**Hydraulic wrist and gripper with rope cutter, for ROV arms**

**Who and why**
- Operators of work-class ROVs turn valves, hold tool handles and free fouled lines with one arm. They need an end unit that rolls, grips and cuts rope without a tool change.
- About 60 a year, each built to a single customer's order. Arms and hose layouts vary little, but no two orders come together.

**What it must do**
- Roll without end in both directions: 60 Nm at the roll drive's output at 140 bar, 180 deg/s, on no more than 2 L/min.
- Grip with 630 N at the jaw tips and open at least 130 mm there.
- Carry 40 kg in the jaws.
- Hold a tool's 12.7 mm T-handle so that it cannot slip out.
- Cut soft rope up to 19 mm.

**Limits**
- Length up to 550 mm, hose ends included.
- Fixed body within 90 mm square; head turning within a 220 mm circle, jaws open.
- Mass up to 10 kg in air.

**Fits to**
- Arm: four M8 screws on a 40 mm square with a central 8 mm dowel, under the body.
- Hoses: JIC 4, 37 degree, all at the rear. No hose may cross the roll joint.
- Supply: oil at 140 bar from the vehicle's valves, which also hold each function. Gripper lines are proof-tested at 210 bar.
- The vehicle's compensator keeps case oil 0.5 bar above the sea.

**Environment and service**
- Seawater, silt and knocks; rinsed after each dive.
- Jaws and cutter come off on deck as one unit, without opening the roll drive.

**Cost**
- Parts and bought items: €6,000 at most per unit, with no tooling to pay off.

**Design reasoning**

**What the loads ask for**

The 40 kg payload is 392 N. Held in the throat of the jaws, 181 mm ahead of the front roll bearing, it makes 71 Nm of bending. The grip must give 630 N on each jaw about 127 mm from its pivot, at every opening. The cutter works against a stalled ram, so the full ram force is a structural load as well. Endless roll rules out hoses to the head: oil must cross the joint inside.

**Roll: one slow motor, no gears**

A rack or vane actuator is simple but stops at the end of its travel. A small motor with a gearbox would work, but adds gears and length. A stock 32 cm³ orbital motor gives 14 MPa × 32 cm³ / 2π × 0.85 = 60 Nm directly. At 180 deg/s it swallows 32 × 30 = 0.96 L/min, about 1.5 with leakage. It is 60 mm across, so it fits the 90 mm body, and buying it serves the cost target.

The motor sits on its pilot in a 7 mm cross wall of the housing. Three M6 screws of class 10.9 at 13 Nm pull about 10.8 kN each; with friction of 0.12 at 22.5 mm radius they hold almost 90 Nm. A keyed coupling of 42CrMo4 drives the spindle through a four-sided spline with play, so the motor shaft carries no payload.

**The cylinder goes inside the spindle**

A gripper cylinder ahead of the wrist would be easier to make. But 84 mm of the cylinder now lies behind the nose's front face. Moved forward, it would stretch the unit from 484 to 568 mm, past the limit. So the 316 spindle is also the cylinder: 25 mm bore, 14 mm rod, 29.5 mm stroke.

The pull is 337 mm² × 14 MPa = 4.7 kN and the push 491 × 14 = 6.9 kN. At 210 bar the hoop stress at the widest bore, 26 mm inside a 34.9 mm land, is 73 MPa away from the oil holes.

Oil reaches the spindle through two grooves in a fixed aluminium sleeve, between PTFE rotary seals on hard chrome. Outside pipes to that sleeve would spoil the 90 mm envelope, so two passages run along the lower corners of the 80 mm housing.

**Bearings and the joint to the head**

A needle bearing in the nose and a bronze bush 75.5 mm behind it carry the bending. The payload loads the bush with 392 × 181 / 75.5 = 940 N and the needle bearing with 1.3 kN. Needle thrust bearings at both ends of the sleeve take end loads, and a locknut sets 0.1 mm of float.

Four tenons turn the aluminium carrier. The gland that closes the cylinder also clamps the carrier: 90 Nm on its M28 × 1 thread gives about 90 / (0.2 × 0.028) = 16 kN, above the 10.3 kN of push at proof pressure.

**Swinging jaws, because the cutter needs leverage**

Parallel jaws hold flat objects better. But each finger then needs two links and four pin joints in the silt, and all of a parallel finger moves equally, so a cutter on its back gets no more force than the tip. A swinging jaw has one pivot and a short lever: its blade sits 53 mm from the pivot.

Pulling the rod shuts the jaws. A cross pin drives a bronze block in a slot of each jaw plate. Each jaw gets half the pull, 2.36 kN, on an arm of 41 to 54 mm. The worst opening gives 2.36 × 41 / 130 = 740 N at the tip, so friction may take 15%. A 22 mm bore would give only 500 N.

The slots lean, so an uneven grip pushes the pin sideways. Bronze shoes on the pin's ends run in tracks of the side plates and keep that force off the rod. The lower jaw is 30 mm wide and passes inside the 56 mm upper one.

**Cutting on the opening stroke**

Two fixed hooks, part of the side plates, stand over the back of the upper jaw. Half-ring blades on hooks and jaw leave a 19.3 mm mouth when the jaws are shut and pass each other by about 2 mm when open. Opening uses the full piston. With the lower jaw free, all the push goes to the upper: 6.9 × 54 / 53 = 7.0 kN over two cuts as the jaws start to open, and at least 6.9 × 41 / 53 = 5.3 kN later. A separate cutter would need a third oil line across the roll joint. The hooks stay inside the circle that the open jaws already sweep.

**Holding a T-handle**

The handle lies in 13.2 mm slots of both side plates, and a ramp on each jaw presses it home. With the ram fully out, the rod head stops 4 mm behind the seat, so the linkage never strikes the handle.

**Materials and making at 60 a year**

Single orders at this volume rule out castings and dies. Housing, end pieces and carrier are milled and turned from 6061-T6, then black anodised. A housing in 316 would add about 3.7 kg (0.7 dm³ × 5.3 kg/dm³) and break the mass limit. Side plates, cheeks and jaws are laser cut from 316 in stock gauges of 4.76, 3.04 and 6.35 mm, which keeps cost down; working slots are milled afterwards. A 2.66 mm doubler on each jaw tail widens the slot wall: a stalled cut presses up to 3.75 kN (half the push over cos 24°) on 9 × 9 mm, or 46 MPa. Studs and pins are made from bright-drawn 316, bushes and blocks from phosphor bronze. Blades are 420 steel, hardened only at the shearing face after welding.

The end screws pull on stainless cross dowels, so taking the ends off wears no aluminium threads.

**Ports, drain and hoses**

Five hose ends leave the rear plate: two for roll, two for grip, one case drain. The roll lines are tubes screwed straight into the motor, sliding through sealed holes in the plate. A relief valve vents the case at 2 bar if the drain is blocked. There are no cables.

**Assembly and service**

The motor enters from behind and is screwed from the front. Spindle, sleeve, thrust bearings and piston follow as a cartridge, then nose and rear plate. Carrier and gland go on next. The gripper is stacked separately, its blade gap set with shims. To remove it, draw out two clamp studs and unscrew the rod by its flats.

**Check against the brief**

- Roll torque 60 Nm: not yet shown. The 60.6 Nm at the motor rests on an assumed efficiency of 0.85, so its maker must confirm it. Seal drag, put at 8 Nm, leaves 52 Nm at the jaws. The chosen motor must be rated for 140 bar continuously.
- Endless roll: met, with no stop or crossing hose. 180 deg/s within 2 L/min: about 1.5 L/min, to be tested.
- 630 N at the tips: 740 N before friction; to be tested.
- Opening 130 mm: met, 151 mm just behind the tips.
- Payload 40 kg: to be load-tested. The bearings see only 0.9 and 1.3 kN, but the trough for the jaw tails cuts into the root of the carrier's neck, where the stress must be worked out first.
- T-handle: fits; holding to be tested.
- 19 mm soft rope: enters the mouth with only 0.3 mm to spare, jaws fully shut. Weld scatter can use that up, so the mouth must be widened; cutting to be tested. The front hook spacer squeezes the piece between the cuts, so hard or wire rope is excluded.
- Length: met, 484 mm at most of 550. Body: met, 80 mm square of 90. Turning circle: met, about 192 mm of 220.
- Mass: estimated at 8 to 9 kg, to be weighed.
- Arm: met, four M8 on a 40 mm square round an 8 mm dowel hole. Hoses: met, five JIC 4 ends at the rear. Supply at 140 bar: hangs on the motor's rating. 210 bar proof: to be tested, once the stress at the spindle's oil holes is known.
- Gripper off as one unit: met.
- Seawater, silt and knocks: to be tested. The 420 blades need grease after each rinse, and the aluminium needs anodes on the arm, still to be agreed with the buyer.
- Cost: not costed; to be priced against €6,000 before release. The stock motor, flat plates and absence of tooling serve it.

Weak spots still open: with the whole pull on one jaw's tip, or the roll stalled against a fixed bar, the upper jaw under its blade and the corner of the drive slot reach about yield. A stalled cut drives the upper jaw with the full push of 6.9 kN, not the pull of 4.7, so its slots carry up to 7.5 kN. The jaw plates need more section there or a stronger steel. A thin lug gripped close to the pivots loads the studs heavily, by how much must be calculated. There is no roll brake, so the head can creep as the motor leaks behind closed valves; the buyer must say whether a brake is needed.

design.py (build123d, millimetres) builds the pieces and their assembly, and ends with product, the parts list, where each made piece names the folder of its shop programs. Its other words: bodies: what moves as one, the first standing still; joins: how the copies of a body hold; joints: a tree, each at 0 in the pose drawn; stops: copies that meet at the end of a range; loops: pins that close a linkage; cables: drawn only; order: each copy with the way it comes from, and how far; show: about six seconds of the product at work; stands: false if it is held, hung or bolted down; mounted: what a wall, door or bench holds; part_of: the larger machine; carries: the load of its use; yearly: how many are made in a year; spec: the ratings, loads, sizes and flows of such a product; drives: what moves each axis; tools: tool points with their payload. Part 1 of 2:

FILE: design.py
"""Subsea hydraulic wrist with an angular gripper and rope cutter.

An orbital motor rolls the spindle. The spindle is also the jaw cylinder: its rod swings both jaws
through a cross pin, which runs in tracks of the side plates, and four slide blocks. Pulling grips;
pushing opens the jaws and shears rope against two fixed hooks.
X_ names are stations along the roll axis, from the front of the nose flange.
"""

import math

from build123d import *


LEAD = 0.5  # lead-in chamfer
FIT, LARGE_FIT = 0.04, 0.08  # play of journals, and of spigots and tubes, taken off the shaft
CHROME = 0.02  # hard chrome on the seal lands and the rod, which are ground so much smaller
TAP_DRILL = {6: 5, 8: 6.8}
M6_CLEAR = 6.6

# Housing and end pieces
WIDTH, EDGE, SEAM = 80, 3, 0.4
HOUSING_L, REAR_T, FLANGE_T = 203, 16, 11
X_FRONT = -FLANGE_T
X_REAR = X_FRONT - HOUSING_L
X_BACK = X_REAR - REAR_T
TIE_Y, TIE_Z, TIE_DEPTH = 30.5, 35, 17  # the screws only pull, on cross dowels; spigots carry the shear
TIES = [(a * TIE_Y, b * TIE_Z) for a, b in ((-1, 1), (1, 1), (1, -1), (-1, -1))]
DOWEL_D, DOWEL_L, DOWEL_IN, DOWEL_PLAY = 10, 10, 9.5, 0.15
DOWEL_SLOT_W, DOWEL_SLOT_DEPTH = 1.2, 0.8
X_DOWELS = (X_FRONT - DOWEL_IN, X_REAR + DOWEL_IN)
X_LASH = (-172.5, -85)
LASH_D, LASH_DEPTH, LASH_SIDE_D, LASH_SIDE_Z = 8.5, 10, 6, 33.5
NOTCH_W, NOTCH_DEPTH = 11, 8
CONE_D, CONE_FOOT, X_CONE, NECK_D = 77, 2, 27, 50
LABEL_L, LABEL_W, LABEL_T, X_LABEL = 27, 54, 0.2, -47
X_MOUNT, MOUNT_PITCH, MOUNT_THREAD, MOUNT_DRILL = -58, 40, 12, 15  # four M8 to the host arm
MOUNT_PIN_D, MOUNT_PIN_DEPTH = 8, 8  # seat of an ISO 2338 dowel of the host arm
MOUNTS = [(X_MOUNT + a * MOUNT_PITCH / 2, b * MOUNT_PITCH / 2) for a in (-1, 1) for b in (-1, 1)]

# Motor and its drive: the motor is piloted in a cross wall of the housing and screwed to it from the front
CAVITY_D, CAVITY_L, SPIGOT_L, WALL_T, RING_LEAD = 62, 120, 5, 7, 0.7
MOTOR_D, MOTOR_L, PILOT_D, PILOT_L, MOTOR_PCD, MOTOR_THREAD = 60, 114, 31.5, 3, 45, 11
SHAFT_D, SHAFT_L, SHAFT_INSIDE, SHAFT_BODY_D = 16, 32, 30, 20
KEY_W, KEY_L, KEY_AT, KEY_SEAT, KEYWAY_TO = 5, 20, 19, 3, 10.3  # DIN 6885 A 5 x 5
WALL_DRAIN_D, WALL_DRAIN_AT, WALL_DRAIN_DEPTH = 12, (0, -24.8), WALL_T + 0.5  # lets case oil past the motor's rim
X_MOTOR = X_REAR + CAVITY_L
X_WALL = X_MOTOR + WALL_T
X_MOTOR_END = X_MOTOR - MOTOR_L
MOTOR_SCREWS = [(MOTOR_PCD / 2 * math.cos(math.radians(a)), MOTOR_PCD / 2 * math.sin(math.radians(a))) for a in (90, 210, 330)]
SPLINE_AF, SPLINE_R, SPLINE_L, SPLINE_PLAY = 23, 6, 18.5, 0.16
HUB_D, HUB_L, HUB_FLOAT = 30, 10, 0.5
MOTOR_PORT_D, MOTOR_PORT_PITCH, MOTOR_PORT_THREAD, MOTOR_SEAT_D, MOTOR_SEAT_L = 14.29, 1.411, 12.7, 15.6, 2.5  # SAE J1926 9/16-18 UNF
MOTOR_DRAIN_D = 9.53  # 3/8-24 UNF, left open to the case

# Oil ports: SAE J1926-1 7/16-20 UNF O-ring boss; hose ends: SAE J514 37 degree cone (JIC 4)
PORT_D, PORT_PITCH, PORT_DRILL, PORT_SEAT_D, PORT_SEAT_L, PORT_TAPER = 11.11, 1.27, 9.8, 12.45, 2.4, 12
PORT_THREAD = 11.5 + 2 * PORT_PITCH  # the standard's full thread and the tap's lead
FITTING_STUD, FITTING_NECK_D, FITTING_AF, FITTING_HEX, FITTING_JIC, FITTING_BORE = 9.1, 9.25, 14.3, 5, 13.5, 4.4
JIC_TIP_D, JIC_CONE_D, JIC_ANGLE, JIC_RELIEF_W = 4.9, 9.5, 37, 2
CAP_D, CAP_L, CAP_WALL = 13, 6, 0.8
GRIP_PORTS = [(-31.5, -21.5), (31.5, -21.5)]  # shut, open
ROLL_PORTS = [(0, 13), (0, -13)]
DRAIN_PORT = (22, 0)
VALVE_PORT, VALVE_CAP_D, VALVE_CAP_L = (-22, 0), 12, 2  # vents the case if its drain is blocked or wrongly hosed
FITTING_PORTS = [*GRIP_PORTS, DRAIN_PORT]
PORTS = [*FITTING_PORTS, VALVE_PORT]
PASSAGE_D = 10.5  # as wide as a drill must be to reach the middle of the housing
TUBE_D, TUBE_BORE, TUBE_IN_PLATE, SOCKET_L, TUBE_FLOAT, TUBE_RING_AT = 11.2, 5, 4.5, 6.5, 0.4, 2
TUBE_L, PASSAGE_PLUG_L = TUBE_IN_PLATE + SOCKET_L - TUBE_FLOAT, SOCKET_L - TUBE_FLOAT
# The motor tubes slide in wide holes of the rear plate, which take up the scatter of the motor's length and ports.
# Each ends outside in a hexagon, which a spanner holds against the hose's nut, and a JIC cone
STEM_D, STEM_HOLE, STEM_STUD, STEM_NECK_D, STEM_RING_AT, STEM_HEX = 19, 19.5, 10, 12.25, 10, 6
STEM_L = X_MOTOR_END - X_BACK
STEM_TIP = STEM_L + STEM_HEX + FITTING_JIC
X_UNDERCUTS, UNDERCUT_D, UNDERCUT_W, UNDERCUT_R = (-25, -51), 32, 4, 19  # join the passages to the sleeve
EASED_D, EASED_W, EASED_RAMP = 57.4, 6, 2  # the O-rings pass the undercuts without touching their edges
UNDERCUTS = [(y * UNDERCUT_R / math.hypot(y, z), z * UNDERCUT_R / math.hypot(y, z), x) for (y, z), x in zip(GRIP_PORTS, X_UNDERCUTS)]

# Seal grooves
O_GROOVE = {1.5: (1.15, 2), 2: (1.55, 2.65), 3: (2.4, 4.15)}  # cord: depth, width; the rings of the oil lines are 90 Shore
GLIDE_DEPTH, GLIDE_W = 2.45, 2.15
WIPER_DEPTH, WIPER_W, WIPER_RELIEF = 2.4, 2.5, 2.5  # the bore is that much wider outside a wiper, so that silt falls away
PISTON_SEAL_DEPTH, PISTON_SEAL_W, BAND_T, BAND_W = 3.75, 3.15, 1.55, 4.15

# Transfer sleeve and bearings
JOURNAL_D, SEAL_GAP = 35, 0.2
SLEEVE_D, SLEEVE_L, SLEEVE_FLANGE_D, SLEEVE_FLANGE_T = 56, 65, 60, 8
X_SLEEVE = X_FRONT + SLEEVE_FLANGE_T - SLEEVE_L
X_SLEEVE_RINGS, X_ROTARY_SEALS = (-60, -37.5, -15.5), (-58.3, -37.5, -6.3)
X_GALLERIES, GALLERY_D = ((-29, -19), (-56, -46)), 53
X_FEED_GROOVES, FEED_GROOVE_D = ((-23, -8.7), (-56.2, -49)), 38
X_SLEEVE_HOLES, OIL_HOLE_D = (-21, -53.5), 3
VENT_D, VENT_R, VENT_SLOT_W, VENT_SLOT_DEPTH = 3.5, 23.2, 4.763, 1
PEG_D, PEG_L, PEG_TIGHT, PEG_R, PEG_SEAT, PEG_DRILL_D, PEG_DRILL = 2.5, 8, 0.02, 27.6, 5, 2.3, 6  # ISO 2338: holds the sleeve against the seals' drag
PEG_SLOT_W, PEG_SLOT_R, PEG_SLOT_DEPTH = 3.175, 28, 4
BUSH_D, BUSH_L, BUSH_TIGHT = 39, 7, 0.06  # a thin bush closes by its interference, so it is bored that much over
THRUST_D, THRUST_T, RACE_T, END_FLOAT = 52, 4, 1, 0.1  # AXK 3552 between two AS 3552; cage and standing washer are drawn as one
LOCKNUT_D, LOCKNUT_FACE_D, LOCKNUT_T = 52, 46, 8  # it sets the end float, and its insert clamps the thread
NEEDLE_BORE, NEEDLE_D, NEEDLE_W, INNER_RING_W, X_NEEDLE = 40, 47, 12, 12.5, 11  # HK 4012 on LR 35 x 40 x 12.5
NEEDLE_TIGHT, RING_TIGHT = 0.04, 0.025  # R6 in light alloy, n5 on the spindle
CHAMBER_D, RELIEF_D, X_RELIEF, X_NOSE_SEAL, X_EXCLUDER = 53, 42, 18.2, 20.6, 24.4

# Head
PLATE_T, JAW_T, CHEEK_T = 4.76, 6.35, 3.04  # the stock gauges nearest to 5, 6 and 3 mm
NECK_GAP, X_BLOCK, BLOCK_W, BLOCK_H = 0.5, 56, 63, 82
NECK_ROOT_R = 5  # blends the neck into the block, where the trough breaks through
BLOCK_T, X_TROUGH, TROUGH_W, TROUGH_R = 19, 53.5, 17, 8  # the jaws' tails swing into a trough with flanks of 45 degrees
# Four tenons of the spindle turn the carrier; the gland screws into the spindle and clamps the lugs between them
X_LUGS, LUG_T, LUG_BORE, CARRIER_SEAT_D, CARRIER_WELL_D = 45, 5.5, 28.4, 34, 40
TENON_W, TENON_L, TENON_PLAY, MORTISE_SPAN, MORTISE_R, MORTISE_DEPTH = 10, 5, 0.05, 39.2, 3.3, LUG_T + 0.5
X_NECK = X_CONE + NECK_GAP
CARRIER_L = X_BLOCK + BLOCK_T - X_NECK
X_STUD, STUD_Z, X_PIVOT, PIVOT_Z = 66.5, 31.5, 102.5, 41.5
STUDS = [(X_STUD, STUD_Z), (X_STUD, -STUD_Z), (X_PIVOT, PIVOT_Z), (X_PIVOT, -PIVOT_Z)]
STUD_D, STUD_PLAY, STUD_END, STUD_THREAD, STUD_HOLE, STUD_BREAK, CHEEK_HOLE = 14, 0.06, 19, 14, 8.1, 0.3, 8.5  # the pivots' bodies
CLAMP_STUD_D, CLAMP_STUD_HOLE = 8, 8.03  # the rear studs are plain, in reamed holes, so that they draw out sideways
CHEEK_R = 10.5
AXIS_Z = PIVOT_Z + CHEEK_R
HOOK = [(108.5, 78.5), (150, 85), (176, 63.5), (177.5, 54)]
X_PLATE_FRONT, STEP_Z, STEP_L = 133, 39, 4
CHIN = [(X_PLATE_FRONT, -8.5), (131.5, -15.5), (128, -22)]
HANDLE_D, X_HANDLE, HANDLE_PLAY, HANDLE_LEAD = 12.7, 126.5, 0.5, 1.2  # a tool's 12.7 mm T-handle, seated in the slots of the side plates
HOOK_SPACERS, HOOK_SPACER_D, SPACER_THREAD, SPACER_DRILL = [(110, 69), (145, 74.5)], 10, 12, 15
WASHER_T = 1.6

# Cylinder
BORE_D, BORE_DRILL, ROD_D, STROKE, RAM_OUT = 25, 24.5, 14, 29.5, 3.5
X_TAIL = X_SLEEVE - THRUST_T - LOCKNUT_T
SPINDLE_L = X_LUGS + TENON_L - X_TAIL
TAIL_D, TAIL_PITCH, TAIL_L, TAIL_RELIEF_D, RELIEF_W = 33, 1.5, 8.2, 30.7, 2.5  # bush and seals pass the thread on a fitting cone
COLLAR_D, COLLAR_T, ABUTMENT_D, X_LAND_END, LAND_RAMP = 50, 3, 39, 26, 1.5
X_COLLAR = X_SLEEVE + SLEEVE_L + THRUST_T
X_INNER_RING = X_NEEDLE - INNER_RING_W / 2
X_FLOOR, UNHONED, X_BORE_PORTS, HOLE_BREAK = -57, 1, (-10.3, -54.7), 0.5
MOUTH_D, X_HONED, X_MOUTH_END, MOUTH_RAMP = 26, -14.3, 28.5, 2  # the front port opens into the wider mouth, where the piston's seal doesn't touch
GLAND_THREAD_D, GLAND_PITCH, X_TAPPED = 28, 1, 32.5
PISTON_L, PISTON_PLAY, BOSS_D, BOSS_L, BAND_AT, PISTON_SEAL_AT = 14.5, 0.2, 19, 3, 6.3, 11
X_GLAND, GLAND_BORE, GLAND_RING_AT, GLAND_THREAD_AT, GLAND_RELIEF_D, GLAND_RIM_D, GLAND_RIM_T = 22, 14.3, 3, 13, 26.5, 39.5, 5
GLAND_L = X_LUGS + LUG_T + GLAND_RIM_T - X_GLAND
ROD_GUIDES_AT, ROD_SEAL_AT, WIPER_AT, GLAND_RECESS_D, GLAND_RECESS = (4.5, 14.5), 19.5, 23.3, 20, 7  # both guide rings lie in the oil
SPANNER_HOLE_D, SPANNER_HOLE_DEPTH, SPANNER_PCD = 4, 3.5, 31
STOP_L = X_GLAND - X_FLOOR - STROKE
ROD_THREAD_D, ROD_PITCH, ROD_STUD, ROD_RELIEF_D, ROD_RELIEF_W, ROD_AF, ROD_FLAT_L = 10, 1.25, 12, 8.2, 2, 12, 7  # the flats take an open-end spanner, and stay outside the wiper
EYE_D, EYE_W, EYE_BACK, EYE_FRONT, EYE_BEVEL, EYE_NECK_D, EYE_NECK_L = 25, 14.5, 20, 12, 3, 17, 6
X_PIN_SHUT = 74.5
RAM_L = X_PIN_SHUT - EYE_BACK - X_FLOOR
X_PIN = X_PIN_SHUT + RAM_OUT

# Crosshead: the drive pin carries a block in each jaw plate, and a shoe in each side plate, which takes the side force off the rod
PIN_D, PIN_END_D, PIN_GAP, PIN_END_GAP = 15, 10, 0.1, 0.3
SLOT_W, SLOT_R, SLOT_FROM, SLOT_TO, SLOT_LEAN = 18, 4.5, -16.5, 11.5, 20
SLIDER_SPAN, SLIDER_R, SLIDER_L, SLIDER_PLAY, SLIDER_FLANGE_W, SLIDER_FLANGE_T = 18, SLOT_R, 10.9, 0.15, 21, 1  # blocks and shoes are as round as their slots' corners
TRACK_W, TRACK_R, TRACK_OVER = 14, 2.5, 0.8
SHOE_SPAN, SHOE_R, SHOE_PLAY, BLOCK_BREAK = 14, TRACK_R, 0.1, 0.3
PLATE_Y = BLOCK_W / 2 + PLATE_T
LOWER_SLIDER_Y = EYE_W / 2 + PIN_GAP
UPPER_SLIDER_Y = LOWER_SLIDER_Y + SLIDER_L + PIN_GAP
SHOE_Y = UPPER_SLIDER_Y + SLIDER_L + PIN_GAP
PIN_L = 2 * (PLATE_Y - PIN_END_GAP)  # the cheeks keep it in
SHOE_L = PIN_L / 2 - SHOE_Y
SLOT_ANGLE = -90 - SLOT_LEAN
SLOT_OFFSET = (X_PIVOT - X_PIN) * math.cos(math.radians(SLOT_LEAN)) - PIVOT_Z * math.sin(math.radians(SLOT_LEAN))

# Jaws: points are measured from the upper pivot
UPPER_W, LOWER_W = 56, 30
JAW_NOSE = [(106.5, -13.5), (118, -20.5), (126.8, -33)]
JAW_THROAT = [(113, -36), (103.5, -29), (89.5, -27.2)]
JAW_CATCH, JAW_NOTCH, JAW_FILLET = (32, -37), (23, -28), 8  # the ramp between them clamps a seated handle before the piston bottoms
JAW_SPACERS, JAW_SPACER_D, PLUG_D, PLUG_L, PLUG_HOLE = [(35.5, -24.5), (89.5, -16.5)], 7.938, 5.9, 5.5, 6.1
JAW_BOSS_R, CUTTER_BOSS_R = 10.5, 14
LEVER_ROOT, LEVER_END, LEVER_FRONT, LEVER_BACK, LEVER_R = -7, 20.5, 15.2, [(-41.8, -57), (-43.3, -34)], 11  # wide open, it stays behind a seated handle
DOUBLER_T, DOUBLER_EDGE, DOUBLER_R = 2.66, [(-21, -4), (12, -22), (12, -40)], 2  # welded on each tail; upper and lower pass each other
PIVOT_BUSH_D, PIVOT_FLANGE_D, PIVOT_TIGHT, SIDE_PLAY = 16, 20, 0.04, 0.05
SHIM_D, SHIM_T = 20, 1  # DIN 988, chosen in steps of 0.1 to set the side play and centre the blades

# Rope cutter: half rings on the hooks and on the back of the upper jaw. Shut jaws leave a mouth for 19 mm rope; open, the edges pass by 2.
BLADE_BORE, BLADE_D, BLADE_T, BLADE_LAND, BLADE_BEVEL, BLADE_SHORT = 24, 36, 5.5, 0.1, 35, 1.6
BLADE_GAP, WELD_GAP = 0.2, 0.05  # the shearing faces are ground to this gap after welding
BLADE_ARM, FIXED_BLADE_AT, MOVING_BLADE_AT, FIXED_BLADE_TURN, MOVING_BLADE_TURN = 53, 3.2, -2.6, 20, 168
SHEAR_Y = (BLOCK_W + UPPER_W) / 4


def polar(radius, angle, centre=(0, 0)):
    return centre[0] + radius * math.cos(math.radians(angle)), centre[1] + radius * math.sin(math.radians(angle))


def tangent(point, centre, radius, side):
    """Where a line from the point touches the circle; side 1 is anticlockwise of the point."""
    toward = math.atan2(point[1] - centre[1], point[0] - centre[0])
    return polar(radius, math.degrees(toward + side * math.acos(radius / math.dist(point, centre))), centre)


def on_slot(down, forward=0):
    """A point of a jaw's tail, measured from the drive pin along the slot, and across it."""
    return polar(forward, SLOT_ANGLE + 90, polar(down, SLOT_ANGLE, (X_PIN - X_PIVOT, -PIVOT_Z)))


def drive_arm(ram):
    """From the pivot to the drive pin, along the slot."""
    return math.sqrt(PIVOT_Z**2 + (X_PIVOT - X_PIN - ram) ** 2 - SLOT_OFFSET**2)


def jaw_angle(ram):
    """Degrees that each jaw opens when the ram moves out by so many millimetres."""
    return SLOT_LEAN - math.degrees(math.atan2(X_PIVOT - X_PIN - ram, PIVOT_Z) - math.atan2(SLOT_OFFSET, drive_arm(ram)))


FIXED_BLADE = polar(BLADE_ARM, FIXED_BLADE_AT, (X_PIVOT, PIVOT_Z))
MOVING_BLADE = polar(BLADE_ARM, MOVING_BLADE_AT)


# Turned outlines are (diameter, z) from the rear end forward; grooves are (root diameter, z from, z to).


def shaft(d, start, end, lead=LEAD):
    return [(d - 2 * lead, start), (d, start + lead), (d, end - lead), (d - 2 * lead, end)]


def hole(d, start, end, lead=LEAD):
    return [(d + 2 * lead, start), (d, start + lead), (d, end - lead), (d + 2 * lead, end)]


def groove(root, middle, width):
    return root, middle - width / 2, middle + width / 2


def o_groove(bore, cord, middle):
    depth, width = O_GROOVE[cord]
    return groove(bore - 2 * depth, middle, width)


def jic_end(start):
    """Thread and sealing cone for a hose."""
    tip = start + FITTING_JIC
    heel = tip - (JIC_CONE_D - JIC_TIP_D) / 2 / math.tan(math.radians(JIC_ANGLE))
    return [(PORT_D, start), (PORT_D, heel - (PORT_D - JIC_CONE_D) / 2), (JIC_CONE_D, heel), (JIC_TIP_D, tip)]


def half_section(outside, inside=None):
    inside = inside or [(0, outside[0][1]), (0, outside[-1][1])]
    with BuildSketch(Plane.XZ) as section:
        Polygon(*[(d / 2, z) for d, z in outside + inside[::-1]], align=None)
    return section.sketch


def groove_section(grooves, open_to):
    with BuildSketch(Plane.XZ) as section:
        for root, start, end in grooves:
            with Locations(((root + open_to) / 4, (start + end) / 2)):
                Rectangle(abs(root - open_to) / 2, end - start)
    return section.sketch


def square_section():
    with BuildSketch() as section:
        Rectangle(WIDTH, WIDTH)
        chamfer(section.vertices(), EDGE)
    return section.sketch


def hexagon(across_flats, z):
    with BuildSketch(Plane.XY.offset(z)) as section:
        RegularPolygon(across_flats / 2, 6, major_radius=False)
    return section.sketch


def rounded_rectangle(length, width, radius, centre=(0, 0), angle=0):
    with BuildSketch() as section:
        with Locations(centre):
            RectangleRounded(length, width, radius, rotation=angle)
    return section.sketch


def corners(sketch, *points):
    return [v for v in sketch.vertices() if any(math.dist((v.X, v.Y), p) < 0.01 for p in points)]


def facing(point, outward):
    """The plane on which a hole starts."""
    return Plane(origin=point, z_dir=outward)


UP = (Align.CENTER, Align.CENTER, Align.MIN)
DOWN = (Align.CENTER, Align.CENTER, Align.MAX)

WALL_AT = X_WALL - X_REAR
HOUSING_CAVITY = [*hole(CAVITY_D, 0, CAVITY_L, RING_LEAD)[:2], (CAVITY_D, CAVITY_L)]
HOUSING_PILOT = [*hole(PILOT_D, CAVITY_L, WALL_AT)[:2], (PILOT_D, WALL_AT)]
HOUSING_SEAT = [(SLEEVE_D, WALL_AT), (SLEEVE_D, HOUSING_L - EASED_RAMP), (SLEEVE_D + 2 * RING_LEAD, HOUSING_L)]
HOUSING_EASINGS = [
    [(d, x - X_REAR + dz) for d, dz in ((SLEEVE_D, -EASED_W / 2 - EASED_RAMP), (EASED_D, -EASED_W / 2), (EASED_D, EASED_W / 2), (SLEEVE_D, EASED_W / 2 + EASED_RAMP))]
    for x in sorted(X_UNDERCUTS)]
SPIGOT_OUT = [(CAVITY_D - LARGE_FIT, REAR_T), *shaft(CAVITY_D - LARGE_FIT, 0, REAR_T + SPIGOT_L)[2:]]
SPIGOT_GROOVE = o_groove(CAVITY_D, 1.5, REAR_T + SPIGOT_L / 2)
PORT_HEEL_D = PORT_SEAT_D - 2 * PORT_SEAT_L * math.tan(math.radians(PORT_TAPER))
PORT_IN = [(PORT_SEAT_D, 0), (PORT_HEEL_D, PORT_SEAT_L), (PORT_D, PORT_SEAT_L + (PORT_HEEL_D - PORT_D) / 2), (PORT_D, PORT_THREAD)]

NOSE_L = X_CONE - X_FRONT
NOSE_OUT = [(CONE_D, FLANGE_T), (CONE_D, FLANGE_T + CONE_FOOT), (NECK_D, NOSE_L)]
NOSE_SEAT = X_NEEDLE - NEEDLE_W / 2 - X_FRONT
FACE_RING_DEPTH, FACE_RING_D = O_GROOVE[1.5][0], SLEEVE_FLANGE_D + 2 * O_GROOVE[1.5][1]  # this ring keeps the sea out of the joint, outside the sleeve
NOSE_MOUTH = [(JOURNAL_D + WIPER_RELIEF, z) for z in (X_EXCLUDER - X_FRONT, NOSE_L)]
NOSE_IN = [
    (FACE_RING_D, 0), (FACE_RING_D, FACE_RING_DEPTH),
    *hole(SLEEVE_FLANGE_D, FACE_RING_DEPTH, SLEEVE_FLANGE_T, 0.3)[:2], (SLEEVE_FLANGE_D, SLEEVE_FLANGE_T),
    (CHAMBER_D, SLEEVE_FLANGE_T), (CHAMBER_D, NOSE_SEAT - LEAD),
    (NEEDLE_D + 2 * LEAD, NOSE_SEAT - LEAD), (NEEDLE_D - NEEDLE_TIGHT, NOSE_SEAT), (NEEDLE_D - NEEDLE_TIGHT, NOSE_SEAT + NEEDLE_W),
    (RELIEF_D, NOSE_SEAT + NEEDLE_W), (RELIEF_D, X_RELIEF - X_FRONT),
    (JOURNAL_D + SEAL_GAP, X_RELIEF - X_FRONT), (JOURNAL_D + SEAL_GAP, NOSE_L)]
NOSE_GROOVES = [groove(JOURNAL_D + 2 * GLIDE_DEPTH, X_NOSE_SEAL - X_FRONT, GLIDE_W), groove(JOURNAL_D + 2 * WIPER_DEPTH, X_EXCLUDER - X_FRONT, WIPER_W)]

SLEEVE_BODY_L = SLEEVE_L - SLEEVE_FLANGE_T
SLEEVE_OUT = [*shaft(SLEEVE_D - LARGE_FIT, 0, SLEEVE_L)[:2], (SLEEVE_D - LARGE_FIT, SLEEVE_BODY_L), (SLEEVE_FLANGE_D - LARGE_FIT, SLEEVE_BODY_L), *shaft(SLEEVE_FLANGE_D - LARGE_FIT, 0, SLEEVE_L)[2:]]
SLEEVE_IN = [*hole(BUSH_D, 0, BUSH_L)[:2], (BUSH_D, BUSH_L), (JOURNAL_D + SEAL_GAP, BUSH_L), *hole(JOURNAL_D + SEAL_GAP, 0, SLEEVE_L)[2:]]
SLEEVE_RING_GROOVES = [o_groove(SLEEVE_D, 2, x - X_SLEEVE) for x in X_SLEEVE_RINGS]
SLEEVE_GALLERIES = [(GALLERY_D, a - X_SLEEVE, b - X_SLEEVE) for a, b in X_GALLERIES]
SLEEVE_SEAL_GROOVES = [groove(JOURNAL_D + 2 * GLIDE_DEPTH, x - X_SLEEVE, GLIDE_W) for x in X_ROTARY_SEALS]
SLEEVE_FEED_GROOVES = [(FEED_GROOVE_D, a - X_SLEEVE, b - X_SLEEVE) for a, b in X_FEED_GROOVES]
BUSH_OUT, BUSH_IN = shaft(BUSH_D + BUSH_TIGHT, 0, BUSH_L), hole(JOURNAL_D + BUSH_TIGHT, 0, BUSH_L, 0.3)

TUBE_OUT, TUBE_IN = shaft(TUBE_D - LARGE_FIT, 0, TUBE_L, 0.3), [(TUBE_BORE, 0), (TUBE_BORE, TUBE_L)]
TUBE_GROOVES = [o_groove(TUBE_D, 1.5, z) for z in (TUBE_RING_AT, TUBE_L - TUBE_RING_AT)]
PLUG_OUT, PLUG_GROOVE = shaft(TUBE_D - LARGE_FIT, 0, PASSAGE_PLUG_L, 0.3), o_groove(TUBE_D, 1.5, PASSAGE_PLUG_L / 2)
STEM_OUT = [
    *shaft(MOTOR_PORT_D, -STEM_STUD, 0, 1)[:2], (MOTOR_PORT_D, 0), (STEM_D, 0), *shaft(STEM_D, 0, STEM_L)[2:],
    (STEM_D - 2 * LEAD, STEM_L + STEM_HEX), *jic_end(STEM_L + STEM_HEX)]
STEM_NECK, STEM_GROOVE = (STEM_NECK_D, -MOTOR_SEAT_L, 0), o_groove(STEM_HOLE, 3, STEM_RING_AT)
STEM_RELIEF = (FITTING_NECK_D, STEM_L + STEM_HEX, STEM_L + STEM_HEX + JIC_RELIEF_W)
PORT_STUD = [(PORT_D - 1.4, -FITTING_STUD), (PORT_D, 0.7 - FITTING_STUD), (PORT_D, -PORT_SEAT_L), (FITTING_NECK_D, -PORT_SEAT_L), (FITTING_NECK_D, 0)]
DOWEL_OUT = shaft(DOWEL_D - DOWEL_PLAY, 0, DOWEL_L, 0.3)

LAND_D = JOURNAL_D - FIT - 2 * CHROME
COLLAR_AT, RING_AT, LAND_END, FLOOR_AT, LUGS_AT = (x - X_TAIL for x in (X_COLLAR, X_INNER_RING, X_LAND_END, X_FLOOR, X_LUGS))
SPINDLE_REAR = [
    *shaft(TAIL_D, 0, TAIL_L, 1)[:2], (TAIL_D, TAIL_L), (LAND_D - 0.6, TAIL_L), (LAND_D, TAIL_L + 0.8), (LAND_D, COLLAR_AT), (COLLAR_D, COLLAR_AT)]
TAIL_RELIEF = (TAIL_RELIEF_D, TAIL_L - RELIEF_W, TAIL_L)
SPINDLE_FRONT = [
    (COLLAR_D, COLLAR_AT + COLLAR_T), (ABUTMENT_D, COLLAR_AT + COLLAR_T), (ABUTMENT_D, RING_AT),
    (JOURNAL_D + RING_TIGHT, RING_AT), (JOURNAL_D + RING_TIGHT, RING_AT + INNER_RING_W), (LAND_D, RING_AT + INNER_RING_W), (LAND_D, LAND_END),
    (CARRIER_SEAT_D - FIT, LAND_END + LAND_RAMP), *shaft(CARRIER_SEAT_D - FIT, 0, SPINDLE_L)[2:]]
GLAND_TAP_DRILL = GLAND_THREAD_D - GLAND_PITCH
SPINDLE_MOUTH = [(d, x - X_TAIL) for d, x in (
    (BORE_D, X_HONED), (MOUTH_D, X_HONED + MOUTH_RAMP), (MOUTH_D, X_MOUTH_END), (GLAND_TAP_DRILL, X_MOUTH_END + MOUTH_RAMP))]
SPINDLE_THREAD = [(GLAND_TAP_DRILL, X_TAPPED - X_TAIL), (GLAND_THREAD_D, X_TAPPED - X_TAIL), (GLAND_THREAD_D, LUGS_AT - (LUG_BORE - GLAND_THREAD_D) / 2)]
SPINDLE_IN = [
    (0, 0), (0, FLOOR_AT), (BORE_DRILL, FLOOR_AT), (BORE_DRILL, FLOOR_AT + UNHONED), (BORE_D, FLOOR_AT + UNHONED),
    *SPINDLE_MOUTH, *SPINDLE_THREAD, (LUG_BORE, LUGS_AT), (LUG_BORE, SPINDLE_L)]

COUPLING_L = HUB_L + SPLINE_L
COUPLING_IN = hole(SHAFT_D, 0, COUPLING_L)

GROUND_ROD_D = ROD_D - FIT - 2 * CHROME
PISTON_HEAD = [(BOSS_D, 0), (BOSS_D, BOSS_L), *shaft(BORE_D - PISTON_PLAY, BOSS_L, PISTON_L, 0.3)]
PISTON_ROD = [(BOSS_D, PISTON_L), (BOSS_D, STOP_L), (GROUND_ROD_D, STOP_L), (GROUND_ROD_D, RAM_L - 1.2), (GROUND_ROD_D - 0.8, RAM_L)]
PISTON_STUD = [(ROD_THREAD_D, RAM_L), *shaft(ROD_THREAD_D, RAM_L, RAM_L + ROD_STUD, 0.8)[2:]]
PISTON_GROOVES = [groove(BORE_D - 2 * PISTON_SEAL_DEPTH, PISTON_SEAL_AT, PISTON_SEAL_W), groove(BORE_D - 2 * BAND_T, BAND_AT, BAND_W)]
ROD_RELIEF = (ROD_RELIEF_D, RAM_L, RAM_L + ROD_RELIEF_W)

RIM_AT, RECESS_AT = GLAND_L - GLAND_RIM_T, GLAND_L - GLAND_RECESS
GLAND_OUT = [
    *shaft(MOUTH_D - FIT, 0, GLAND_L)[:2], (MOUTH_D - FIT, GLAND_THREAD_AT - 1), (GLAND_THREAD_D, GLAND_THREAD_AT), (GLAND_THREAD_D, RIM_AT),
    (GLAND_RIM_D, RIM_AT), *shaft(GLAND_RIM_D, RIM_AT, GLAND_L)[2:]]
GLAND_GUIDE = [*hole(GLAND_BORE, 0, WIPER_AT)[:2], (GLAND_BORE, WIPER_AT)]
GLAND_MOUTH = [(ROD_D + WIPER_RELIEF, WIPER_AT), (ROD_D + WIPER_RELIEF, RECESS_AT), (GLAND_RECESS_D, RECESS_AT), *hole(GLAND_RECESS_D, RECESS_AT, GLAND_L, 1)[2:]]
GLAND_RING_GROOVE, GLAND_RELIEF = o_groove(MOUTH_D, 1.5, GLAND_RING_AT), (GLAND_RELIEF_D, RIM_AT - RELIEF_W, RIM_AT)
GLAND_GROOVES = [
    *[groove(ROD_D + 2 * BAND_T, z, BAND_W) for z in ROD_GUIDES_AT],
    groove(ROD_D + 2 * GLIDE_DEPTH, ROD_SEAL_AT, GLIDE_W), groove(ROD_D + 2 * WIPER_DEPTH, WIPER_AT, WIPER_W)]
SPANNER_HOLES = [polar(SPANNER_PCD / 2, angle) for angle in range(45, 360, 90)]

NECK_L, LUG_AT, WELL_AT = X_BLOCK - X_NECK, X_LUGS - X_NECK, X_LUGS + LUG_T - X_NECK
CARRIER_OUT = [(NECK_D - 0.6, 0), (NECK_D, 0.3), (NECK_D, NECK_L)]
CARRIER_SEAT = [*hole(CARRIER_SEAT_D, 0, LUG_AT)[:2], (CARRIER_SEAT_D, LUG_AT), (LUG_BORE, LUG_AT), (LUG_BORE, WELL_AT)]
CARRIER_WELL = [(CARRIER_WELL_D, WELL_AT), (CARRIER_WELL_D, CARRIER_L)]

EYE_L = EYE_BACK + EYE_FRONT
EYE_OUT = [(EYE_NECK_D, 0), (EYE_D, EYE_NECK_L), (EYE_D, EYE_L - EYE_BEVEL), (EYE_D - 2 * EYE_BEVEL, EYE_L)]
PIN_OUT = [
    *shaft(PIN_END_D - FIT, -PIN_L / 2, 0)[:2], (PIN_END_D - FIT, -SHOE_Y), *shaft(PIN_D - FIT, -SHOE_Y, SHOE_Y, 1),
    (PIN_END_D - FIT, SHOE_Y), *shaft(PIN_END_D - FIT, 0, PIN_L / 2)[2:]]

STUD_L = BLOCK_W + 2 * STUD_END
STUD_OUT = [(6.4, -STUD_L / 2), (8, 0.8 - STUD_L / 2), (8, -BLOCK_W / 2), *shaft(STUD_D - STUD_PLAY, -BLOCK_W / 2, BLOCK_W / 2, 0.3), (8, BLOCK_W / 2), (8, STUD_L / 2 - 0.8), (6.4, STUD_L / 2)]
CLAMP_STUD_OUT = shaft(CLAMP_STUD_D, -STUD_L / 2, STUD_L / 2, 0.8)
HOOK_SPACER_OUT = shaft(HOOK_SPACER_D, -BLOCK_W / 2, BLOCK_W / 2, 0.2)

BLADE_OUT = [(BLADE_D, 0), (BLADE_D, BLADE_T)]
BLADE_IN = [(BLADE_BORE, 0), (BLADE_BORE, BLADE_LAND), (BLADE_BORE + 2 * (BLADE_T - BLADE_LAND) * math.tan(math.radians(BLADE_BEVEL)), BLADE_T)]


def jaw_spacer_outline(jaw_width):
    half = jaw_width / 2 - JAW_T
    end = shaft(PLUG_D, -half - PLUG_L, half + PLUG_L, 0.3)
    return [*end[:2], (PLUG_D, -half), (JAW_SPACER_D, -half), (JAW_SPACER_D, half), (PLUG_D, half), *end[2:]]


def pivot_bush_outline(jaw_width):
    """Flange and shim fill the room between jaw and side plate. The bore closes by the interference."""
    d, bore, flange = PIVOT_BUSH_D + PIVOT_TIGHT, STUD_D + PIVOT_TIGHT, (BLOCK_W - jaw_width) / 2 - SHIM_T - SIDE_PLAY
    return [(d - 0.6, -JAW_T), (d, 0.3 - JAW_T), (d, 0), (PIVOT_FLANGE_D, 0), (PIVOT_FLANGE_D, flange)], hole(bore, -JAW_T, flange, 0.3)


# Made pieces. Those on the roll axis have z along it, x across and y up.


def make_housing():
    half = WIDTH / 2
    with BuildPart() as housing:
        extrude(square_section(), HOUSING_L)
        chamfer(housing.edges().filter_by(Plane.XY), SEAM)
        revolve(half_section(HOUSING_CAVITY + HOUSING_PILOT + HOUSING_SEAT[:1] + sum(HOUSING_EASINGS, []) + HOUSING_SEAT[1:]), Axis.Z, mode=Mode.SUBTRACT)
        for z, way in ((0, -1), (HOUSING_L, 1)):
            with Locations(*[facing((*p, z), (0, 0, way)) for p in TIES]):
                Hole(M6_CLEAR / 2, TIE_DEPTH)
            with Locations(*[facing((*p, z), (0, 0, way)) for p in GRIP_PORTS]):
                CounterSinkHole(TUBE_D / 2, TUBE_D / 2 + LEAD, SOCKET_L, 90)
        with Locations(*GRIP_PORTS):
            Cylinder(PASSAGE_D / 2, HOUSING_L, align=UP, mode=Mode.SUBTRACT)
        with Locations(*[(u, v, x - X_REAR) for u, v, x in UNDERCUTS]):
            Cylinder(UNDERCUT_D / 2, UNDERCUT_W, mode=Mode.SUBTRACT)
        for a in (-1, 1):
            for b in (-1, 1):
                with Locations(*[facing((a * TIE_Y, b * half, x - X_REAR), (0, b, 0)) for x in X_DOWELS]):
                    CounterSinkHole(DOWEL_D / 2, DOWEL_D / 2 + 0.3, DOWEL_L, 90)
                with Locations(*[facing((a * TIE_Y, b * half, x - X_REAR), (0, b, 0)) for x in X_LASH]):
                    Hole(LASH_D / 2, LASH_DEPTH)
                with Locations(*[facing((a * half, b * LASH_SIDE_Z, x - X_REAR), (a, 0, 0)) for x in X_LASH]):
                    Hole(LASH_SIDE_D / 2, half - TIE_Y)
        with Locations(*[facing((y, -half, x - X_REAR), (0, -1, 0)) for x, y in MOUNTS]):
            Hole(4, MOUNT_THREAD)
            Hole(TAP_DRILL[8] / 2, MOUNT_DRILL)
        with Locations(facing((0, -half, X_MOUNT - X_REAR), (0, -1, 0))):
            CounterSinkHole(MOUNT_PIN_D / 2, MOUNT_PIN_D / 2 + LEAD, MOUNT_PIN_DEPTH, 90)
        with Locations(*[(*p, WALL_AT) for p in MOTOR_SCREWS]):
            Cylinder(M6_CLEAR / 2, WALL_T, align=DOWN, mode=Mode.SUBTRACT)
        with Locations((*WALL_DRAIN_AT, CAVITY_L)):
            Cylinder(WALL_DRAIN_D / 2, WALL_DRAIN_DEPTH, align=UP, mode=Mode.SUBTRACT)
    return housing.part


def port_form():
    with BuildPart() as port:
        revolve(half_section(PORT_IN), Axis.Z)
        Cylinder(PORT_DRILL / 2, REAR_T + SPIGOT_L, align=UP)
    return port.part


def make_rear_plate():
    port = port_form()
    with BuildPart() as plate:
        extrude(square_section(), REAR_T)
        revolve(half_section(SPIGOT_OUT), Axis.Z)
        revolve(groove_section([SPIGOT_GROOVE], CAVITY_D), Axis.Z, mode=Mode.SUBTRACT)
        with Locations(*TIES):
            Hole(M6_CLEAR / 2, REAR_T)
        with BuildSketch():
            for y, z in TIES:
                with Locations((y, z + math.copysign(NOTCH_W / 2, z))):
                    SlotCenterToCenter(NOTCH_W, NOTCH_W, rotation=90)
        extrude(amount=NOTCH_DEPTH, mode=Mode.SUBTRACT)
        with Locations(*PORTS):
            add(port, mode=Mode.SUBTRACT)
        with Locations(*[(*p, REAR_T) for p in GRIP_PORTS]):
            CounterSinkHole(TUBE_D / 2, TUBE_D / 2 + LEAD, TUBE_IN_PLATE, 90)
        with Locations(*[(*p, REAR_T + SPIGOT_L) for p in ROLL_PORTS]):
            CounterSinkHole(STEM_HOLE / 2, STEM_HOLE / 2 + 2 * LEAD, REAR_T + SPIGOT_L, 90)
    return plate.part


def make_nose():
    with BuildPart() as nose:
        extrude(square_section(), FLANGE_T)
        revolve(half_section(NOSE_OUT), Axis.Z)
        revolve(half_section(NOSE_IN), Axis.Z, mode=Mode.SUBTRACT)
        revolve(half_section(NOSE_MOUTH), Axis.Z, mode=Mode.SUBTRACT)
        revolve(groove_section(NOSE_GROOVES, JOURNAL_D), Axis.Z, mode=Mode.SUBTRACT)
        with BuildSketch(Plane.XY.offset(SLEEVE_FLANGE_T)):
            with Locations((0, PEG_SLOT_W - PEG_SLOT_R)):
                SlotCenterToCenter(2 * PEG_SLOT_W, PEG_SLOT_W, rotation=90)
        extrude(amount=PEG_SLOT_DEPTH, mode=Mode.SUBTRACT)
        with Locations(*TIES):
            Hole(M6_CLEAR / 2, FLANGE_T)
    return nose.part


def make_cross_dowel():
    with BuildPart() as dowel:
        revolve(half_section(DOWEL_OUT), Axis.Z)
        with Locations(facing((0, 0, DOWEL_L / 2), (1, 0, 0))):
            Hole(3, DOWEL_D)
        with Locations((0, 0, DOWEL_L)):  # a screwdriver turns the thread into line
            Box(DOWEL_D, DOWEL_SLOT_W, DOWEL_SLOT_DEPTH, align=DOWN, mode=Mode.SUBTRACT)
    return dowel.part


def make_transfer_sleeve():
    with BuildPart() as sleeve:
        revolve(half_section(SLEEVE_OUT, SLEEVE_IN), Axis.Z)
        revolve(groove_section(SLEEVE_RING_GROOVES + SLEEVE_GALLERIES, SLEEVE_FLANGE_D), Axis.Z, mode=Mode.SUBTRACT)
        revolve(groove_section(SLEEVE_SEAL_GROOVES + SLEEVE_FEED_GROOVES, JOURNAL_D), Axis.Z, mode=Mode.SUBTRACT)
        with Locations(*[facing((SLEEVE_D / 2, 0, x - X_SLEEVE), (1, 0, 0)) for x in X_SLEEVE_HOLES]):
            Hole(OIL_HOLE_D / 2, SLEEVE_D / 2)
        with Locations((0, -PEG_R, SLEEVE_L)):
            CounterBoreHole(PEG_DRILL_D / 2, (PEG_D - PEG_TIGHT) / 2, PEG_SEAT, PEG_DRILL)
        with Locations((0, VENT_R)):  # joins the front bearing chamber to the case, under both thrust washers
            Hole(VENT_D / 2, SLEEVE_L)
        with BuildSketch(Plane.XY, Plane.XY.offset(SLEEVE_L)):
            with Locations((0, VENT_R + VENT_SLOT_W)):
                SlotCenterToCenter(2 * VENT_SLOT_W, VENT_SLOT_W, rotation=90)
        extrude(amount=VENT_SLOT_DEPTH, both=True, mode=Mode.SUBTRACT)
    return sleeve.part


def make_rear_bush():
    with BuildPart() as bush:
        revolve(half_section(BUSH_OUT, BUSH_IN), Axis.Z)
    return bush.part


def make_feed_tube():
    with BuildPart() as tube:
        revolve(half_section(TUBE_OUT, TUBE_IN), Axis.Z)
        revolve(groove_section(TUBE_GROOVES, TUBE_D), Axis.Z, mode=Mode.SUBTRACT)
    return tube.part


def make_passage_plug():
    with BuildPart() as plug:
        revolve(half_section(PLUG_OUT), Axis.Z)
        revolve(groove_section([PLUG_GROOVE], TUBE_D), Axis.Z, mode=Mode.SUBTRACT)
    return plug.part


def make_motor_tube():
    """The stud, toward -z, screws into the motor; the other end takes the hose."""
    with BuildPart() as tube:
        revolve(half_section(STEM_OUT), Axis.Z)
        revolve(groove_section([STEM_NECK, STEM_GROOVE, STEM_RELIEF], STEM_HOLE), Axis.Z, mode=Mode.SUBTRACT)
        with BuildSketch(Plane.XY.offset(STEM_L)):
            Circle(STEM_D)
            RegularPolygon(FITTING_AF / 2, 6, major_radius=False, mode=Mode.SUBTRACT)
        extrude(amount=STEM_HEX, mode=Mode.SUBTRACT)
        Hole(FITTING_BORE / 2)
    return tube.part


def spline_section(play=0):
    """Four-sided polygon spline, with a corner over the key."""
    with BuildSketch() as section:
        RectangleRounded(SPLINE_AF - play, SPLINE_AF - play, SPLINE_R, rotation=45)
    return section.sketch


def make_coupling():
    with BuildPart() as coupling:
        Cylinder(HUB_D / 2, HUB_L, align=UP)
        extrude(spline_section(SPLINE_PLAY), COUPLING_L)
        chamfer(coupling.faces().sort_by(Axis.Z)[-1].edges(), LEAD)
        revolve(half_section(COUPLING_IN), Axis.Z, mode=Mode.SUBTRACT)
        Box(KEYWAY_TO, KEY_W, COUPLING_L, align=(Align.MIN, Align.CENTER, Align.MIN), mode=Mode.SUBTRACT)
    return coupling.part


def make_spindle():
    with BuildPart() as spindle:
        revolve(half_section(SPINDLE_REAR + SPINDLE_FRONT, SPINDLE_IN), Axis.Z)
        revolve(groove_section([TAIL_RELIEF], JOURNAL_D), Axis.Z, mode=Mode.SUBTRACT)
        extrude(spline_section(), SPLINE_L, mode=Mode.SUBTRACT)
        chamfer(spindle.faces().sort_by(Axis.Z)[0].inner_wires().edges(), LEAD)
        with Locations(*[facing((JOURNAL_D / 2, 0, x - X_TAIL), (1, 0, 0)) for x in X_BORE_PORTS]):
            CounterSinkHole(OIL_HOLE_D / 2, OIL_HOLE_D / 2 + HOLE_BREAK, JOURNAL_D / 2, 90)
        with Locations((0, 0, LUGS_AT)), GridLocations(JOURNAL_D + TENON_W, JOURNAL_D + TENON_W, 2, 2):
            Box(JOURNAL_D, JOURNAL_D, TENON_L, align=UP, mode=Mode.SUBTRACT)
    return spindle.part


def make_piston():
    """A collar on the rod meets the gland at the end of the stroke."""
    with BuildPart() as piston:
        revolve(half_section(PISTON_HEAD + PISTON_ROD + PISTON_STUD), Axis.Z)
        revolve(groove_section([*PISTON_GROOVES, ROD_RELIEF], BORE_D), Axis.Z, mode=Mode.SUBTRACT)
        with Locations((0, 0, RAM_L)), GridLocations(2 * ROD_AF, 0, 2, 1):
            Box(ROD_AF, ROD_D, ROD_FLAT_L, align=DOWN, mode=Mode.SUBTRACT)
    return piston.part


def make_gland():
    with BuildPart() as gland:
        revolve(half_section(GLAND_OUT, GLAND_GUIDE + GLAND_MOUTH), Axis.Z)
        revolve(groove_section([GLAND_RING_GROOVE, GLAND_RELIEF], GLAND_RIM_D), Axis.Z, mode=Mode.SUBTRACT)
        revolve(groove_section(GLAND_GROOVES, ROD_D), Axis.Z, mode=Mode.SUBTRACT)
        with Locations(*[(*p, GLAND_L) for p in SPANNER_HOLES]):
            Hole(SPANNER_HOLE_D / 2, SPANNER_HOLE_DEPTH)
    return gland.part


def mortise(angle):
    return rounded_rectangle(MORTISE_SPAN, TENON_W + TENON_PLAY, MORTISE_R, angle=angle)


def trough_section():
    floor, rise = X_TROUGH - X_NECK, CARRIER_L + X_NECK - X_TROUGH + 2 * TROUGH_R
    with BuildSketch(Plane.YZ) as section:
        Polygon(*[(side * (TROUGH_W / 2 + h), floor + h) for side, h in ((-1, 0), (1, 0), (1, rise), (-1, rise))], align=None)
        fillet(section.vertices().group_by(Axis.Y)[0], TROUGH_R)
    return section.sketch


def make_carrier():
    with BuildPart() as carrier:
        with BuildSketch(Plane.XY.offset(NECK_L)):
            Rectangle(BLOCK_W, BLOCK_H)
        extrude(amount=BLOCK_T)
        chamfer(carrier.faces().sort_by(Axis.Z)[-1].edges(), LEAD)
        revolve(half_section(CARRIER_OUT), Axis.Z)
        fillet(carrier.edges().filter_by(GeomType.CIRCLE).sort_by(Axis.Z)[-1], NECK_ROOT_R)
        revolve(half_section(CARRIER_SEAT + CARRIER_WELL), Axis.Z, mode=Mode.SUBTRACT)
        with BuildSketch(Plane.XY.offset(WELL_AT)):
            add([mortise(angle) for angle in (0, 90)])
        extrude(amount=-MORTISE_DEPTH, mode=Mode.SUBTRACT)
        extrude(trough_section(), BLOCK_W, both=True, mode=Mode.SUBTRACT)
        with Locations(*[facing((side * BLOCK_W / 2, z, X_STUD - X_NECK), (side, 0, 0)) for side in (-1, 1) for z in (-STUD_Z, STUD_Z)]):
            CounterSinkHole(CLAMP_STUD_HOLE / 2, CLAMP_STUD_HOLE / 2 + LEAD, BLOCK_W, 90)
    return carrier.part


def make_rod_head():
    with BuildPart() as head:
        revolve(half_section(EYE_OUT), Axis.Z)
        Box(EYE_W, 2 * EYE_D, 4 * EYE_D, mode=Mode.INTERSECT)
        with Locations(facing((0, 0, 0), (0, 0, -1))):
            Hole(ROD_THREAD_D / 2, EYE_BACK)
        with Locations(*[facing((side * EYE_W / 2, 0, EYE_BACK), (side, 0, 0)) for side in (-1, 1)]):
            CounterSinkHole(PIN_D / 2, PIN_D / 2 + LEAD, EYE_W, 90)
    return head.part


def make_drive_pin():
    with BuildPart() as pin:
        revolve(half_section(PIN_OUT), Axis.Z)
    return pin.part


def slider_section(width=SLOT_W - SLIDER_PLAY):
    return rounded_rectangle(SLIDER_SPAN, width, SLIDER_R)


def make_slide_block():
    """It turns on the drive pin and spreads its force over the wall of a jaw's slot; its flange lies beside the plate."""
    with BuildPart() as block:
        extrude(slider_section(), SLIDER_L)
        chamfer(block.faces().sort_by(Axis.Z)[-1].edges(), BLOCK_BREAK)
        extrude(slider_section(SLIDER_FLANGE_W), SLIDER_FLANGE_T)
        revolve(half_section(hole(PIN_D, 0, SLIDER_L, BLOCK_BREAK)), Axis.Z, mode=Mode.SUBTRACT)
    return block.part


def shoe_section():
    return rounded_rectangle(SHOE_SPAN, TRACK_W - SHOE_PLAY, SHOE_R)


def make_guide_shoe():
    with BuildPart() as shoe:
        extrude(shoe_section(), SHOE_L)
        chamfer(shoe.faces().filter_by(Axis.Z).edges(), BLOCK_BREAK)
        revolve(half_section(hole(PIN_END_D, 0, SHOE_L, BLOCK_BREAK)), Axis.Z, mode=Mode.SUBTRACT)
    return shoe.part


def make_clamp_stud():
    with BuildPart() as stud:
        revolve(half_section(CLAMP_STUD_OUT), Axis.Z)
    return stud.part


def make_cross_stud():
    with BuildPart() as stud:
        revolve(half_section(STUD_OUT), Axis.Z)
    return stud.part

def make_hook_spacer():
    with BuildPart() as spacer:
        revolve(half_section(HOOK_SPACER_OUT), Axis.Z)
        with Locations(*[facing((0, 0, end * BLOCK_W / 2), (0, 0, end)) for end in (-1, 1)]):
            Hole(3, SPACER_THREAD)
            Hole(TAP_DRILL[6] / 2, SPACER_DRILL)
    return spacer.part


def make_jaw_spacer(jaw_width):
    with BuildPart() as spacer:
        revolve(half_section(jaw_spacer_outline(jaw_width)), Axis.Z)
    return spacer.part


def make_pivot_bush(jaw_width):
    with BuildPart() as bush:
        revolve(half_section(*pivot_bush_outline(jaw_width)), Axis.Z)
    return bush.part


def make_blade():
    """The shearing face is z = 0; the bevel opens away from it."""
    with BuildPart() as blade:
        revolve(half_section(BLADE_OUT, BLADE_IN), Axis.Z)
        split(bisect_by=Plane.ZX.offset(BLADE_SHORT))
    return blade.part


def cheek_outline():
    """Side plates and cheeks have their origin on the roll axis, at their rear edge."""
    corner, pivot = (0, BLOCK_H / 2), (X_PIVOT - X_BLOCK, PIVOT_Z)
    start, end = tangent(corner, pivot, CHEEK_R, -1), (pivot[0] + CHEEK_R, PIVOT_Z)
    with BuildSketch() as outline:
        with BuildLine():
            Polyline((0, 0), corner, start)
            RadiusArc(start, end, CHEEK_R)
            Line(end, (end[0], 0))
            mirror(about=Plane.XZ)
        make_face()
    return outline.sketch


def on_plate(points):
    return [(x - X_BLOCK, z) for x, z in points]


def make_cheek():
    with BuildPart() as cheek:
        extrude(cheek_outline(), CHEEK_T, dir=(0, 0, 1))
        with Locations(*on_plate(STUDS)):
            Hole(CHEEK_HOLE / 2, CHEEK_T)
    return cheek.part


def side_plate_outline():
    top, bottom, chin = (0, BLOCK_H / 2), (0, -BLOCK_H / 2), on_plate(CHIN)
    pivot, seat, handle = on_plate([(X_PIVOT, -PIVOT_Z), FIXED_BLADE, (X_HANDLE, 0)])
    step, slot_w = on_plate([(X_PLATE_FRONT + STEP_L, STEP_Z), (X_PLATE_FRONT, STEP_Z)]), HANDLE_D + HANDLE_PLAY
    heel = tangent(chin[-1], pivot, CHEEK_R, -1), tangent(bottom, pivot, CHEEK_R, 1)
    with BuildSketch() as outline:
        with BuildLine():
            Polyline(heel[1], bottom, top, *on_plate(HOOK), seat, *step, chin[0])
            ThreePointArc(*chin)
            Line(chin[-1], heel[0])
            RadiusArc(*heel, CHEEK_R)
        make_face()
        fillet([v for v in outline.vertices() if v.Y > HOOK[-1][1] - 1 or math.dist((v.X, v.Y), step[1]) < 0.01], 2)
        with Locations(seat):
            Circle(BLADE_D / 2 + WELD_GAP, mode=Mode.SUBTRACT)
        with Locations((handle[0] - HANDLE_D / 2 + slot_w, 0)):
            SlotCenterToCenter(slot_w, slot_w, mode=Mode.SUBTRACT)
        chamfer(corners(outline, *on_plate([(X_PLATE_FRONT, side * slot_w / 2) for side in (-1, 1)])), HANDLE_LEAD)
    return outline.sketch


def track(under=0):
    """The guide shoe's slot, which the cheek covers."""
    return rounded_rectangle(STROKE + SHOE_SPAN + 2 * TRACK_OVER - under, TRACK_W - under, TRACK_R - under / 2, (X_PIN_SHUT + STROKE / 2 - X_BLOCK, 0))


def make_side_plate():
    with BuildPart() as plate:
        extrude(side_plate_outline(), PLATE_T, dir=(0, 0, 1))
        extrude(track(), PLATE_T, mode=Mode.SUBTRACT)
        with Locations(*[facing((*p, z), (0, 0, way)) for p in on_plate(STUDS) for z, way in ((0, -1), (PLATE_T, 1))]):
            CounterSinkHole(STUD_HOLE / 2, STUD_HOLE / 2 + STUD_BREAK, PLATE_T, 90)
        with Locations(*on_plate(HOOK_SPACERS)):
            Hole(M6_CLEAR / 2, PLATE_T)
    return plate.part


def jaw_outline(cutter):
    root, toe = on_slot(LEVER_ROOT, LEVER_FRONT), on_slot(LEVER_END, LEVER_FRONT)
    boss, crown = tangent(LEVER_BACK[-1], (0, 0), JAW_BOSS_R, -1), tangent(JAW_NOSE[0], (0, 0), JAW_BOSS_R, 1)
    with BuildSketch() as outline:
        with BuildLine():
            Line(crown, JAW_NOSE[0])
            ThreePointArc(*JAW_NOSE)
            Line(JAW_NOSE[-1], JAW_THROAT[0])
            ThreePointArc(*JAW_THROAT)
            Polyline(JAW_THROAT[-1], JAW_CATCH, JAW_NOTCH, root, toe, *LEVER_BACK, boss)
            RadiusArc(boss, crown, JAW_BOSS_R)
        make_face()
        fillet(corners(outline, JAW_NOSE[-1]), 1)
        fillet(corners(outline, JAW_NOTCH, root, toe), JAW_FILLET)
        fillet(corners(outline, *LEVER_BACK), LEVER_R)
        if cutter:
            Circle(CUTTER_BOSS_R)
            fillet([v for v in outline.vertices() if abs(math.hypot(v.X, v.Y) - CUTTER_BOSS_R) < 0.01], JAW_FILLET)
            with Locations(MOVING_BLADE):
                Circle(BLADE_D / 2 + WELD_GAP, mode=Mode.SUBTRACT)
    return outline.sketch


def drive_slot(under=0):
    return rounded_rectangle(SLOT_TO - SLOT_FROM - under, SLOT_W - under, SLOT_R - under / 2, on_slot((SLOT_FROM + SLOT_TO) / 2), SLOT_ANGLE)


def make_jaw_plate(cutter):
    with BuildPart() as plate:
        extrude(jaw_outline(cutter), JAW_T, dir=(0, 0, 1))
        extrude(drive_slot(), JAW_T, mode=Mode.SUBTRACT)
        Hole(PIVOT_BUSH_D / 2, JAW_T)
        with Locations(*JAW_SPACERS):
            Hole(PLUG_HOLE / 2, JAW_T)
    return plate.part


def doubler_outline():
    with BuildSketch() as outline:
        add(jaw_outline(False))
        Polygon(*DOUBLER_EDGE[::-1], on_slot(0, -2 * SLOT_W), on_slot(4 * LEVER_END), align=None, mode=Mode.INTERSECT)
        fillet(outline.vertices().sort_by(Axis.X)[-2:] + outline.vertices().sort_by(Axis.Y)[-1:], DOUBLER_R)
    return outline.sketch


def make_tail_doubler():
    with BuildPart() as doubler:
        extrude(doubler_outline(), DOUBLER_T, dir=(0, 0, 1))
        extrude(drive_slot(), DOUBLER_T, mode=Mode.SUBTRACT)
    return doubler.part


# Bought pieces


def make_motor_case():
    with BuildPart() as case:
        revolve(half_section(shaft(MOTOR_D, -MOTOR_L, 0, 1)), Axis.Z)
        revolve(groove_section([groove(MOTOR_D - 1, z, 1) for z in (-66, -70, -92)], MOTOR_D + 1), Axis.Z, mode=Mode.SUBTRACT)
        revolve(half_section([(PILOT_D - FIT, 0), *shaft(PILOT_D - FIT, 0, PILOT_L)[2:]]), Axis.Z)
        Hole(SHAFT_D / 2 + FIT / 2, SHAFT_INSIDE)
        with Locations((0, 0, -SHAFT_INSIDE / 2)):
            Cylinder(SHAFT_BODY_D / 2 + FIT / 2, SHAFT_INSIDE + 0.1, mode=Mode.SUBTRACT)
        with Locations(*MOTOR_SCREWS):
            Hole(3, MOTOR_THREAD)
        with Locations(*[facing((*p, -MOTOR_L), (0, 0, -1)) for p in ROLL_PORTS]):
            CounterBoreHole(MOTOR_PORT_D / 2, MOTOR_SEAT_D / 2, MOTOR_SEAT_L, MOTOR_PORT_THREAD)
            Hole(3, 18)
        with Locations(facing((*DRAIN_PORT, -MOTOR_L), (0, 0, -1))):
            Hole(MOTOR_DRAIN_D / 2, 10)
    return case.part


def key_section():
    with BuildSketch(Plane(origin=(SHAFT_D / 2 - KEY_SEAT, 0, KEY_AT), x_dir=(0, 0, 1), z_dir=(1, 0, 0))) as section:
        SlotOverall(KEY_L, KEY_W)
    return section.sketch


def make_motor_shaft():
    with BuildPart() as motor_shaft:
        revolve(half_section(shaft(SHAFT_D - 0.02, -SHAFT_INSIDE, SHAFT_L)), Axis.Z)
        Cylinder(SHAFT_BODY_D / 2, SHAFT_INSIDE, align=DOWN)
        extrude(key_section(), KEY_W, mode=Mode.SUBTRACT)
    return motor_shaft.part


def make_key():
    with BuildPart() as key:
        extrude(key_section(), KEY_W)
    return key.part


def make_ring(bore, outside, width, lead=0):
    with BuildPart() as ring:
        Cylinder(outside / 2, width, align=UP)
        Hole(bore / 2)
        if lead:
            chamfer(ring.edges().filter_by(GeomType.CIRCLE), lead)
    return ring.part


def make_guide_band(bore):
    with BuildPart() as band:
        Cylinder(bore / 2 + BAND_T, BAND_W - 0.15)
        Hole(bore / 2)
        with Locations((0, bore / 2)):
            Box(1, 4 * BAND_T, BAND_W, mode=Mode.SUBTRACT)
    return band.part


def make_peg():
    with BuildPart() as peg:
        revolve(half_section(shaft(PEG_D, 0, PEG_L, 0.25)), Axis.Z)
    return peg.part
